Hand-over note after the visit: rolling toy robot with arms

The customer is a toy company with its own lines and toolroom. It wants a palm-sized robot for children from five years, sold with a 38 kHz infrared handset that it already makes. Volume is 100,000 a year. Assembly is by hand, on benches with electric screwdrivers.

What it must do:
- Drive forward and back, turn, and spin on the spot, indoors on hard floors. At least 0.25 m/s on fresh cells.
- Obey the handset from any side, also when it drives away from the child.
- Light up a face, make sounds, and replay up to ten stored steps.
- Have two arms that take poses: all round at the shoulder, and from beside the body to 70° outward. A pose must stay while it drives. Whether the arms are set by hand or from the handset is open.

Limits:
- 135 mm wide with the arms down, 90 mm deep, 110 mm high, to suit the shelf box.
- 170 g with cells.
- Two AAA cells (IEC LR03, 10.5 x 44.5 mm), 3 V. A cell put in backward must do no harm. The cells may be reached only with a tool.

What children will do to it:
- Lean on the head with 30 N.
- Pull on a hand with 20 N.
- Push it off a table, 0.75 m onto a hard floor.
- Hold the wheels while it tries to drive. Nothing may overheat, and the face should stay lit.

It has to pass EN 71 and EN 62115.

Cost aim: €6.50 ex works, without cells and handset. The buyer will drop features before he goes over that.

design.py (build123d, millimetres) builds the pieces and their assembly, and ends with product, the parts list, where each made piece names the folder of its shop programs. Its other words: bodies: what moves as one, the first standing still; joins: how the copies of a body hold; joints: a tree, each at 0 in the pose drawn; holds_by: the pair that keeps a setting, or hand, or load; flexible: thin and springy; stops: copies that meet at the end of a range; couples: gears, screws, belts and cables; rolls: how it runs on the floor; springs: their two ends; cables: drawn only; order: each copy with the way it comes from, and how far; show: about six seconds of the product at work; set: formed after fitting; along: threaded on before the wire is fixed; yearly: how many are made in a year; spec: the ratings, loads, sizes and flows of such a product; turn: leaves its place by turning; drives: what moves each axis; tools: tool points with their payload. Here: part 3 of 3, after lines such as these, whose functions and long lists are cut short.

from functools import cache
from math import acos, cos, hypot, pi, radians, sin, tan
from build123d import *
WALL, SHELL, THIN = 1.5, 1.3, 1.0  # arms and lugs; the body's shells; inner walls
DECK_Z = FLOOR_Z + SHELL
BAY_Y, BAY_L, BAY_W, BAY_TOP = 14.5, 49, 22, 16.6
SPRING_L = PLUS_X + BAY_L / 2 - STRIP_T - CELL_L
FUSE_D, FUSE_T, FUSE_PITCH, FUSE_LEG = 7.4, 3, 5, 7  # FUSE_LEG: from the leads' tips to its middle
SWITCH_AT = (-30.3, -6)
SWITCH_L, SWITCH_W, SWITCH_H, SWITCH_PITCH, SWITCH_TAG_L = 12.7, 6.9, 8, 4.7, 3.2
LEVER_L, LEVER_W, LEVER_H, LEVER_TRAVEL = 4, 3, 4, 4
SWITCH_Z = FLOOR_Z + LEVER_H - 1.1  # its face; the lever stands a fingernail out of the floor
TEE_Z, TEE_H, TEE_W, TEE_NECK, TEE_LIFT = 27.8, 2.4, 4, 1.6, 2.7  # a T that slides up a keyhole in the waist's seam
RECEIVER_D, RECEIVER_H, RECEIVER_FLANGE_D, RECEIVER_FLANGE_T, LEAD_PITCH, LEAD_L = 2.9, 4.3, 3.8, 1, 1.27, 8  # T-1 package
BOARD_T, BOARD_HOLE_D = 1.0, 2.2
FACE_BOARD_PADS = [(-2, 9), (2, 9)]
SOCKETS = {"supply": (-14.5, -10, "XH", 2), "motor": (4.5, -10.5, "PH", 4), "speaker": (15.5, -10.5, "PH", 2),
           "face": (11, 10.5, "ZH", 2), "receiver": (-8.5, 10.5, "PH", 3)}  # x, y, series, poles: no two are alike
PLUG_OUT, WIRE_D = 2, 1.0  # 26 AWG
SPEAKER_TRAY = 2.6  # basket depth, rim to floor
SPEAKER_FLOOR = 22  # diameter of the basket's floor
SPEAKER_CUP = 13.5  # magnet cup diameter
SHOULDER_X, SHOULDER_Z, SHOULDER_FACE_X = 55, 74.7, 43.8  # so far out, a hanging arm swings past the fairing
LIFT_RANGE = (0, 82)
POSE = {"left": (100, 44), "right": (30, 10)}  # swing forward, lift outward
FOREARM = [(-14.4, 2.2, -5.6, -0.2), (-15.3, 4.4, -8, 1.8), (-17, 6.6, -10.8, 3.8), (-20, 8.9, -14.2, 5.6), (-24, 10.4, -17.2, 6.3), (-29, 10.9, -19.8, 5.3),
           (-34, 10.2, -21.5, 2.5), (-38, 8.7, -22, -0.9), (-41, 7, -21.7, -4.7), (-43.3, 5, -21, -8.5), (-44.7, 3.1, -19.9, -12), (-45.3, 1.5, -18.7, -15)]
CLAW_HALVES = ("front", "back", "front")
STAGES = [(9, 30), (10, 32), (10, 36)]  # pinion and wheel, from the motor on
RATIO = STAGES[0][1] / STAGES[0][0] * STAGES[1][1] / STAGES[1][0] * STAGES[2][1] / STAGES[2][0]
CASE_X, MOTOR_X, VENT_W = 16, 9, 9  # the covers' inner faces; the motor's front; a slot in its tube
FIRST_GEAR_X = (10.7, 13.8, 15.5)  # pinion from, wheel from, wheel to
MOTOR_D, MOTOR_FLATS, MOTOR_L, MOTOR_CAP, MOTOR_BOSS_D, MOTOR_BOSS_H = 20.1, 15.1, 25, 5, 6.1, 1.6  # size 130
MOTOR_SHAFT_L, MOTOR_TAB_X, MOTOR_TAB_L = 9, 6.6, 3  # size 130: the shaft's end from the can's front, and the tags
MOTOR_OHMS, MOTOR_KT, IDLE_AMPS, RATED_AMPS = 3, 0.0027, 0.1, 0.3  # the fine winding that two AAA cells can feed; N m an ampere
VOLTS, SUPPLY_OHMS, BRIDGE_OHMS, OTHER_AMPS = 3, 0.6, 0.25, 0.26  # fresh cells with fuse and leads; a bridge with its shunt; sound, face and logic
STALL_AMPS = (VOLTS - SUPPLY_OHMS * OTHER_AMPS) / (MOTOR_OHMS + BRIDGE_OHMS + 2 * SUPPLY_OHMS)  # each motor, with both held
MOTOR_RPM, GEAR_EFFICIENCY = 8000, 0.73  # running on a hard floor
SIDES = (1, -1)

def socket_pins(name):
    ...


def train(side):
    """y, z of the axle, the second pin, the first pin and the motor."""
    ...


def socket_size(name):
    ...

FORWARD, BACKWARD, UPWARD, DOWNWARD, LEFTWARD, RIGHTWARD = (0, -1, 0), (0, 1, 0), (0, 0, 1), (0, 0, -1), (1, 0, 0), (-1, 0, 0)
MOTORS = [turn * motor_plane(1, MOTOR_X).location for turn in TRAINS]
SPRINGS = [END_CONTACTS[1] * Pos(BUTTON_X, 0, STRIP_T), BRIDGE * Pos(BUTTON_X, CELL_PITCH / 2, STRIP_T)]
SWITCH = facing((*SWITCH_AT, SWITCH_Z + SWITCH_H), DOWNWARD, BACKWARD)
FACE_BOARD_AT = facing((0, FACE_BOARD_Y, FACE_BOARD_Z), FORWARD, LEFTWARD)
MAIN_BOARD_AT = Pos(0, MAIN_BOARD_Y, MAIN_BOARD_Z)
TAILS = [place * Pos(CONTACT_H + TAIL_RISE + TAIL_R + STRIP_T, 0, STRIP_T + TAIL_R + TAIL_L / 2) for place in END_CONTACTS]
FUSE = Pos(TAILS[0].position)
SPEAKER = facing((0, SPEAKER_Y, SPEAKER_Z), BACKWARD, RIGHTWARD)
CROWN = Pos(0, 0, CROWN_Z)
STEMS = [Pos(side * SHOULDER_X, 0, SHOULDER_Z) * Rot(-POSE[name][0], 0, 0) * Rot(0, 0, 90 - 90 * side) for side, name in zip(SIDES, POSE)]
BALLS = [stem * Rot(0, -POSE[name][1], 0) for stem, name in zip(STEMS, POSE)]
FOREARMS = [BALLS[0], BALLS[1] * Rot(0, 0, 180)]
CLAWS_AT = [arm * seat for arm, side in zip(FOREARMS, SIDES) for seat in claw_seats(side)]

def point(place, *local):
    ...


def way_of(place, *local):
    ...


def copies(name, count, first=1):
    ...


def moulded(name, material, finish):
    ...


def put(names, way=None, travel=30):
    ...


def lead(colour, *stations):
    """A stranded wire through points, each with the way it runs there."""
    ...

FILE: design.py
def plug_pin(name, pole):
    """A lead's last station: it runs down into its plug."""
    return point(MAIN_BOARD_AT, *socket_pins(name)[pole], BOARD_T + socket_size(name)[2] + PLUG_OUT), DOWNWARD


def coil(x, y, z, r, pitch, start, way):
    """Slack in the head: a turn and a quarter about an axis along x, from start degrees behind the top, backward over the top (way 1) or forward."""
    turns = [radians(start + way * 90 * k) for k in range(6)]
    return [((x + pitch * k / 4, round(y + r * sin(t), 2), round(z + r * cos(t), 2)), (0, round(way * cos(t)), round(-way * sin(t)))) for k, t in enumerate(turns)]


def motor_tag(motor, end):
    return point(MOTORS[motor], end * MOTOR_TAB_X, 0, -MOTOR_L - MOTOR_TAB_L)


def speaker_pad(pole):
    return point(SPEAKER, SPEAKER_CUP * (0.1 - 0.2 * pole), -(SPEAKER_FLOOR + SPEAKER_CUP) / 4, -SPEAKER_TRAY - 1.3)


def switch_tag(k):
    return point(SWITCH, k * SWITCH_PITCH, 0, -SWITCH_TAG_L)


GREY, ORANGE, BLUE = "#5c6264 plastic", "#f09c14 plastic", "#14a8e0 plastic"
MOTOR_NAME, SWITCH_NAME = "small brushed DC motor 130, 3 V, 9500 rpm, 1 A at stall, knurled shaft", "slide switch SPDT, 12.7 x 6.9, 4 mm travel, lever 4"
SPEAKER_NAME = "small loudspeaker 28 x 5, 8 ohm, 0.5 W"
CONNECTORS = {"supply": ("Supply socket", "Supply plug", 3, 0.25), "motor": ("Motor socket", "Motor plug", 2, 0.2), "speaker": ("Socket", "Plug", 2, 0.11),
              "face": ("Face socket", "Face plug", 1, 0.05), "receiver": ("Receiver socket", "Receiver plug", 2, 0.15)}  # the two pieces, amperes, grams of each
HANDS = list(zip((1, 2), SIDES, POSE))  # the copy's number, its side and its name


def wheel_torque(amps):
    return round((amps - IDLE_AMPS) * MOTOR_KT * RATIO * GEAR_EFFICIENCY, 3)


def drive_steps(k, side):
    outward, inward = (side, 0, 0), (-side, 0, 0)
    return [{"group": f"motor {k}", "steps": [put([f"Motor-{k}", f"Motor shaft-{k}"]), put(f"Motor pinion-{k}", outward, 10)]}, put(f"@motor {k}", inward, 45),
            {"group": f"axle {k}", "steps": [put(f"Axle-{k}"), put(f"Output gear-{k}", inward, 12)]}, put(f"@axle {k}", outward),
            put([f"Gear pin-{k}", f"Gear pin-{k + 2}"], outward), put(f"Second gear-{k}", outward), put(f"First gear-{k}", outward)]


def cover_steps(k, side):
    outward = (side, 0, 0)
    return [put(f"Gear cover-{k}", outward), put(copies("Cover screw", 2, 2 * k - 1), outward)]


def wheel_steps(k, side):
    outward = (side, 0, 0)
    return [{"group": f"wheel {k}", "steps": [put(f"Wheel-{k}"), put(f"Tyre-{k}", outward, 10)]}, put(f"@wheel {k}", outward)]


def arm_steps(k, name):
    stem, ball, arm, hand = STEMS[k - 1], BALLS[k - 1], FOREARMS[k - 1], name.capitalize()
    return [put(f"Shoulder stem-{k}"), put(f"Swing ring-{k}", way_of(stem, -1, 0, 0), 15),
            put(f"Lift ring-{2 * k - 1}", way_of(stem, 0, 1, 0), 10), put(f"Lift ring-{2 * k}", way_of(stem, 0, -1, 0), 10),
            put(f"Pegged ball half-{k}", way_of(ball, 0, -1, 0), 15), put(f"Holed ball half-{k}", way_of(ball, 0, 1, 0), 15),
            put(f"{hand} forearm front-1", way_of(arm, 0, -1, 0)), put(f"{hand} forearm back-1", way_of(arm, 0, 1, 0)),
            put([f"Cuff screw-{k}", f"Hand screw-{k}"], way_of(arm, 0, 1, 0)),
            *[put(f"Claw-{n + 1}", way_of(CLAWS_AT[n], 0, 0, 1), 10) for n in range(3 * k - 3, 3 * k)]]


product = {
    "name": "Crazy Bots Roll, infrared-controlled toy robot",
    "yearly": 100000,
    "pieces": {
        **moulded("Base", "ABS", GREY), **moulded("Battery door", "ABS", GREY), **moulded("Skid", "acetal (POM)", "black plastic"),
        **moulded("Waist front", "ABS", ORANGE), **moulded("Waist back", "ABS", ORANGE),
        **moulded("Left fairing", "ABS", BLUE), **moulded("Right fairing", "ABS", BLUE),
        **moulded("Head front", "ABS", BLUE), **moulded("Head back", "ABS", BLUE), **moulded("Crown dome", "PC", "black plastic"),

        **moulded("Face surround", "ABS", "#e6e4e4 plastic"), **moulded("Trim band", "ABS", GREY), **moulded("Lens", "PC", "black clear"),
        **moulded("Face mask", "ABS", "black plastic"), **moulded("Diffuser", "PC", "#b8e6fa plastic"), **moulded("Light baffle", "ABS", "white plastic"),
        **moulded("Shoulder stem", "acetal (POM)", "#404448 plastic"), **moulded("Pegged ball half", "ABS", ORANGE), **moulded("Holed ball half", "ABS", ORANGE),
        **moulded("Left forearm front", "ABS", BLUE), **moulded("Left forearm back", "ABS", BLUE),
        **moulded("Right forearm front", "ABS", BLUE), **moulded("Right forearm back", "ABS", BLUE), **moulded("Claw", "ABS", GREY),
        **moulded("Gear case", "ABS", GREY), **moulded("Gear cover", "ABS", GREY),
        **moulded("Motor pinion", "acetal (POM)", "white plastic"), **moulded("First gear", "PA6", "#e8e0c8 plastic"),
        **moulded("Second gear", "acetal (POM)", "white plastic"), **moulded("Output gear", "PA6", "#e8e0c8 plastic"),
        **moulded("Wheel", "ABS", GREY), **moulded("Tyre", "TPE", "black rubber"),
        "Axle": {"folder": "axle", "material": "cold-heading steel C10C", "finish": "nickel"},
        "End contact": {"folder": "end_contact", "material": "steel DC01", "finish": "nickel", "set": True},
        "Bridge contact": {"folder": "bridge_contact", "material": "steel DC01", "finish": "nickel", "set": True},
        "Cell spring": {"folder": "cell_spring", "material": "spring steel", "finish": "nickel"},
        "Main board": {"folder": "main_board", "material": "FR4", "finish": "green plastic"},
        "Face board": {"folder": "face_board", "material": "FR4", "finish": "green plastic"},
        "Motor": {"bought": MOTOR_NAME, "material": "steel", "finish": "zinc steel", "grams": 16.6},
        "Motor shaft": {"bought": MOTOR_NAME, "material": "steel", "finish": "steel", "grams": 0.27},
        "Switch": {"bought": SWITCH_NAME, "material": "zinc steel", "finish": "zinc steel", "grams": 1.54},
        "Switch lever": {"bought": SWITCH_NAME, "material": "acetal (POM)", "finish": "black plastic", "grams": 0.3},
        "Speaker basket": {"bought": SPEAKER_NAME, "material": "zinc steel", "finish": "zinc steel", "grams": 5.2},
        "Speaker cone": {"bought": SPEAKER_NAME, "material": "paper or polyester film", "finish": "black", "grams": 0.16, "flexible": True},
        "Speaker gasket": {"bought": SPEAKER_NAME, "material": "grey board", "finish": "grey", "grams": 0.08},
        "Speaker terminals": {"bought": SPEAKER_NAME, "material": "epoxy board with solder pads", "finish": "green", "grams": 0.03},
        "Receiver": {"bought": "infrared receiver module 38 kHz, 2.7 to 5.5 V, round head 3 mm, wide angle", "material": "epoxy", "finish": "black plastic", "grams": 0.15},
        **{piece: {"bought": f"JST {SOCKETS[name][2]} {kind}, {SOCKETS[name][3]} poles, {amps} A", "material": "PA6", "finish": "white plastic", "grams": grams}
           for name, (socket, plug, amps, grams) in CONNECTORS.items() for piece, kind in ((socket, "socket"), (plug, "plug"))},
        "Fuse": {"bought": "resettable PTC fuse, radial, holds 1.1 A, trips at 2.2 A", "material": "epoxy", "finish": "yellow plastic", "grams": 0.3},
        "Ribbon": {"bought": "polyester ribbon 10 x 0.1, cut to length", "material": "fabric", "finish": "red", "grams": 0.05, "flexible": True},
        "Cell": {"bought": "CELL AAA", "grams": 11}, "Gear pin": {"bought": "ISO2338 1.5x14"},
        "Swing ring": {"bought": "ORING 7x1.5"}, "Lift ring": {"bought": "ORING 6x1.5"},
        "Door screw": {"bought": "ISO7045 M2x6"}, "Door insert": {"bought": "INSERT M2x4"},
        "Keeper washer": {"bought": "retaining washer M2, 4 x 0.4, nylon", "material": "PA6", "finish": "white plastic", "grams": 0.01},
        **{f"{name} screw": {"bought": "TAPPING 2x6"} for name in ("Baffle", "Face board", "Main board")},
        **{f"{name} screw": {"bought": "TAPPING 2x8"} for name in ("Base", "Cover", "Drive", "Head", "Face", "Cuff", "Hand")},
        **{f"{name} screw": {"bought": "TAPPING 2x10"} for name in ("Front base", "Waist")},
    },
    "bodies": {
        "body": ["Base-1"],
        "switch lever": ["Switch lever-1"],
        **{body: parts for k, _, name in HANDS for body, parts in {
            f"{name} wheel": [f"Axle-{k}", f"Output gear-{k}", f"Wheel-{k}", f"Tyre-{k}"],
            f"{name} second gear": [f"Second gear-{k}"],
            f"{name} first gear": [f"First gear-{k}"],
            f"{name} rotor": [f"Motor shaft-{k}", f"Motor pinion-{k}"],
            f"{name} shoulder": [f"Shoulder stem-{k}", f"Swing ring-{k}", *copies("Lift ring", 2, 2 * k - 1)],
            f"{name} arm": [f"Pegged ball half-{k}", f"Holed ball half-{k}", f"{name.capitalize()} forearm front-1", f"{name.capitalize()} forearm back-1",
                            f"Cuff screw-{k}", f"Hand screw-{k}", *copies("Claw", 3, 3 * k - 2)]}.items()},
    },
    "joins": [
        ["Door insert-1", "Base-1", "press"],  # melted in with its knurl
        ["Switch-1", "Base-1", "snap"], ["Speaker gasket-1", "Head back-1", "glue"],
        *[[skid, "Base-1", "snap"] for skid in copies("Skid", 2)],
        *[[contact, "Base-1", "stake"] for contact in [*copies("End contact", 2), "Bridge contact-1"]],  # their tails are bent over
        ["Cell spring-1", "End contact-2", "solder"], ["Cell spring-2", "Bridge contact-1", "solder"],
        ["Fuse-1", "End contact-1", "solder"], ["Ribbon-1", "Base-1", "glue"],
        *[[f"{socket}-1", "Main board-1", "solder"] for socket, *_ in CONNECTORS.values()],
        # A plug is held by its friction lock, and a tyre is stretched over its wheel's bead
        *[[f"{plug}-1", f"{socket}-1", "press"] for socket, plug, *_ in CONNECTORS.values()],
        *[join for k, _, name in HANDS for join in (
            [f"Motor pinion-{k}", f"Motor shaft-{k}", "press"], [f"Output gear-{k}", f"Axle-{k}", "press"],
            [f"Wheel-{k}", f"Axle-{k}", "press"], [f"Tyre-{k}", f"Wheel-{k}", "press"], [f"Pegged ball half-{k}", f"Holed ball half-{k}", "glue"],
            *[[f"Claw-{3 * k - 2 + n}", f"{name.capitalize()} forearm {half}-1", "glue"] for n, half in enumerate(CLAW_HALVES)])],  # ABS solvent cement
    ],
    "joints": [
        {"name": "power", "type": "slide", "on": "body", "moves": "switch lever", "at": [*SWITCH_AT, SWITCH_Z], "axis": [0, 1, 0], "range": [0, LEVER_TRAVEL],
         "holds_by": ["Switch-1", "Switch lever-1"]},
        *[{"name": f"{name} {part}", "type": "hinge", "on": "body", "moves": f"{name} {part}", "at": [side * x, *train(side)[shaft]], "axis": [1, 0, 0]}
          for _, side, name in HANDS for shaft, (part, x) in enumerate([("wheel", CASE_X), ("second gear", MOTOR_X), ("first gear", FIRST_GEAR_X[1]), ("rotor", MOTOR_X)])],
        *[joint for k, side, name in HANDS for joint in (
            {"name": f"{name} swing", "type": "hinge", "on": "body", "moves": f"{name} shoulder", "at": [side * SHOULDER_FACE_X, 0, SHOULDER_Z], "axis": [-1, 0, 0],
             "holds_by": [f"Swing ring-{k}", "Head front-1"]},
            {"name": f"{name} lift", "type": "hinge", "on": f"{name} shoulder", "moves": f"{name} arm", "at": [side * SHOULDER_X, 0, SHOULDER_Z],
             "axis": way_of(STEMS[k - 1], 0, -1, 0), "range": [end - POSE[name][1] for end in LIFT_RANGE], "holds_by": [f"Lift ring-{2 * k}", f"Pegged ball half-{k}"]})],
    ],
    "stops": [*[{"joint": f"{name} lift", "at": end - POSE[name][1], "between": [f"Pegged ball half-{k}", f"Shoulder stem-{k}"]} for k, _, name in HANDS for end in LIFT_RANGE],
              *[{"joint": "power", "at": end, "between": ["Switch lever-1", "Switch-1"]} for end in (0, LEVER_TRAVEL)]],
    "couples": [{"follows": f"{name} {follower}", "drive": f"{name} {driver}", "ratio": -wheel / pinion, "between": [f"{small}-{k}", f"{large}-{k}"]} for k, _, name in HANDS
                for (pinion, wheel), follower, driver, small, large in zip(STAGES[::-1], ("second gear", "first gear", "rotor"), ("wheel", "second gear", "first gear"),
                                                                           ("Second gear", "First gear", "Motor pinion"), ("Output gear", "Second gear", "First gear"))],
    "springs": [{"copy": f"Cell spring-{k}", "from": ["body", point(place, 0, 0, 0)], "to": ["body", point(place, 0, 0, SPRING_L)]} for k, place in enumerate(SPRINGS, 1)],
    "drives": [{"joint": f"{name} wheel", "by": [f"Motor-{k}", f"Motor shaft-{k}"], "rated": wheel_torque(RATED_AMPS),
                "peak": wheel_torque(STALL_AMPS), "speed": round(6 * MOTOR_RPM / RATIO), "brake": False} for k, _, name in HANDS],
    "tools": [{"on": f"{name.capitalize()} forearm front-1", "at": point(FOREARMS[k - 1], 0, FOREARM[-1][2], FOREARM[-1][0]), "payload_kg": 0} for k, _, name in HANDS],
    "rolls": {"along": [0, -1, 0], "wheels": [[f"{name} wheel", f"Tyre-{k}"] for k, _, name in HANDS]},
    # Cell rail: two AAA cells in series, 3 V, through a resettable fuse on the plus contact (holds 1.1 A, 0.9 at 40 C) and the slide switch (3 A) to the supply plug (3 A).
    #   It carries 0.86 A with both motors at their rating, sound and face on, and 1.5 A with both wheels held.
    # Logic rail: 4 V, 45 mA, from a step-up converter that runs down to 0.9 V, so that face, controller and receiver don't feel the motors or worn cells.
    # Left and right motor: cell rail, a bridge of four transistors each (4 A), four wires in one plug. The controller reads a shunt under each bridge
    #   and cuts a motor that draws over 0.4 A for half a second. It ramps starts and stops over 0.15 s, and spins at 55% of full speed, where the tyres still grip.
    # Speaker: cell rail, transistor Q1, two wires. Face board, three LEDs of 10 mA: logic rail, transistor Q2, two wires. Infrared receiver: logic rail, filtered, one input, three wires.
    # The slide switch breaks the plus lead and so stops both drives. There are no brakes or encoders, and no wire enters an arm.
    # The head's three leads are long enough to be plugged in with the body lying beside the chassis.
    # Each soldered end is relieved by a dab of hot melt, which isn't drawn
    "cables": [
        lead("red", (point(FUSE, 0, -FUSE_PITCH, 0.5), (-1, -1, 0.6)), ((-26.5, 9, 24), (-0.2, -1, 0.6)), ((-28, 0, 28), (-0.2, -1, 0)), (switch_tag(0), DOWNWARD)),
        lead("red", (switch_tag(-1), UPWARD), ((-26, -6, 45), (0.2, 0.2, 1)), ((-20, -1, 62), (1, 0.7, 0)), plug_pin("supply", 0)),
        lead("black", (point(TAILS[1], 0, 0, 0), UPWARD), ((-24.5, 2, 36), (0, -0.2, 1)), ((-23, 4.5, 57), (0.2, 0.1, 1)), ((-18, 4, 63.5), (1, -0.2, 0)), plug_pin("supply", 1)),
        lead("red", (motor_tag(0, -1), (-1, 0, 0.7)), ((-22.5, 7, 46), UPWARD), ((-16, 8.5, 56), (1, 0, 0.5)), ((-3, 5, 60.5), (1, -0.5, 0)), plug_pin("motor", 0)),
        lead("black", (motor_tag(0, 1), (-1, 0, 0.7)), ((-22.5, 11, 34), UPWARD), ((-22, 11, 48), (0.2, 0, 1)), ((-14, 11, 56), (1, 0, 0.4)), ((0, 6.5, 60.5), (1, -1, 0)), plug_pin("motor", 1)),
        lead("red", (motor_tag(1, -1), (1, 0, 0.7)), ((22, -7.7, 51), UPWARD), ((17, -7.7, 57), (-1, 0, 0.4)), ((8, -3, 60), (-0.6, 1, 0)), plug_pin("motor", 2)),
        lead("black", (motor_tag(1, 1), (0.6, 0.3, 0.7)), ((21, -15.5, 50), (0, 0.6, 0.8)), ((17, -9, 61), (-0.7, 0.6, 0.5)), ((10, -1.5, 62), (-0.6, 0.7, -0.4)), plug_pin("motor", 3)),
        *[lead(colour, (speaker_pad(pole), FORWARD), ((2.7 * pole - 1.3, 24, 66), UPWARD), ((6 + 1.5 * pole, 22.5, 82), (0.6, -0.3, 1)),
               *coil(13.5 + 1.3 * pole, 8, 76, 11, 3.5, 0, -1), plug_pin("speaker", pole)) for pole, colour in enumerate(("white", "blue"))],
        *[lead(colour, (point(FACE_BOARD_AT, *FACE_BOARD_PADS[pole], 0), BACKWARD), *coil(3 + 1.5 * pole, 2, 77, 13, 4, 0, 1), plug_pin("face", pole))
          for pole, colour in enumerate(("red", "black"))],
        *[lead(colour, (point(CROWN, 0, (1 - pole) * LEAD_PITCH, -LEAD_L), DOWNWARD), *coil(1.5 * pole - 7, 4, 78, 14, -5, -90, -1), plug_pin("receiver", pole))
          for pole, colour in enumerate(("yellow", "black", "red"))],
    ],
    "order": [
        put("Face surround-1"), put("Lens-1", BACKWARD), put("Face mask-1", BACKWARD), put("Diffuser-1", BACKWARD), put("Light baffle-1", BACKWARD),
        put(copies("Baffle screw", 2), BACKWARD), put("Face board-1", BACKWARD), put(copies("Face board screw", 2), BACKWARD),
        put("Trim band-1", BACKWARD), put("Head front-1", BACKWARD), put(copies("Face screw", 4), BACKWARD),
        {"group": "crown", "steps": [put("Crown dome-1"), put("Receiver-1", DOWNWARD, 10)]}, put("@crown", BACKWARD),
        *[step for k, _, name in HANDS for step in ({"group": f"{name} arm", "steps": arm_steps(k, name)}, put(f"@{name} arm", BACKWARD, 60))],
        {"group": "back", "steps": [put("Head back-1"), put([f"Speaker {part}-1" for part in ("basket", "cone", "gasket", "terminals")], FORWARD, 40)]},
        put("@back", BACKWARD, 50), put(copies("Head screw", 4), BACKWARD, 45),
        put("Waist front-1", FORWARD, 50), put("Waist back-1", BACKWARD, 50), put(copies("Waist screw", 2), BACKWARD, 45),
        *[{"put": [f"{name.capitalize()} fairing-1"], "path": [[0, 0, -TEE_LIFT], [side * 30, 0, 0]]} for _, side, name in HANDS],
        {"group": "chassis", "steps": [
            put("Base-1"), put("Door insert-1", UPWARD), put(copies("Skid", 2), DOWNWARD, 10),
            {"group": "minus", "steps": [put("End contact-2"), put("Cell spring-1", LEFTWARD, 10)]},
            {"group": "bridge", "steps": [put("Bridge contact-1"), put("Cell spring-2", RIGHTWARD, 10)]},
            put("End contact-1", DOWNWARD), put("@minus", DOWNWARD), put("@bridge", DOWNWARD), put("Ribbon-1", DOWNWARD),
            put("Fuse-1", UPWARD), put(["Switch-1", "Switch lever-1"], UPWARD),
            {"group": "drive", "steps": [put("Gear case-1"), *[move for steps in (drive_steps, cover_steps, wheel_steps) for k, side, _ in HANDS for move in steps(k, side)]]},
            put("@drive", UPWARD, 50), put(copies("Drive screw", 2), UPWARD, 50),
            {"group": "board", "steps": [put("Main board-1"), put([f"{socket}-1" for socket, *_ in CONNECTORS.values()], UPWARD, 10)]},
            put("@board", UPWARD), put(copies("Main board screw", 2), UPWARD),
            put(["Supply plug-1", "Motor plug-1"], UPWARD, 15), put(["Plug-1", "Face plug-1", "Receiver plug-1"], UPWARD, 15)]},  # the head's leads hang out of the waist
        put("@chassis", DOWNWARD, 60), put([*copies("Front base screw", 2), *copies("Base screw", 2)], DOWNWARD), put(copies("Cell", 2), DOWNWARD), put("Keeper washer-1", DOWNWARD),
        {"put": ["Battery door-1"], "turn": {"at": [0, BAY_Y - BAY_W / 2 - SHELL, DECK_Z], "axis": [1, 0, 0], "angle": -35}, "from": [0, 0.8, -0.6], "travel": 20},
        put("Door screw-1", DOWNWARD),
    ],
    "show": [
        {"light": True, "seconds": 0.5},
        {"move": {"roll": 250}, "seconds": 1.2},
        {"move": {"left swing": -70, "left lift": -40, "right swing": 90, "right lift": 50}, "seconds": 1.2},
        {"move": {"roll": 0}, "seconds": 1.2},
        {"move": {"left swing": 60, "left lift": 30, "right swing": 130, "right lift": 65}, "seconds": 1},
        {"move": {"left swing": 0, "left lift": 0, "right swing": 0, "right lift": 0}, "seconds": 1},
    ],
    "spec": {"grams": 170, "size": [None, None, 110], "volts": VOLTS},
}
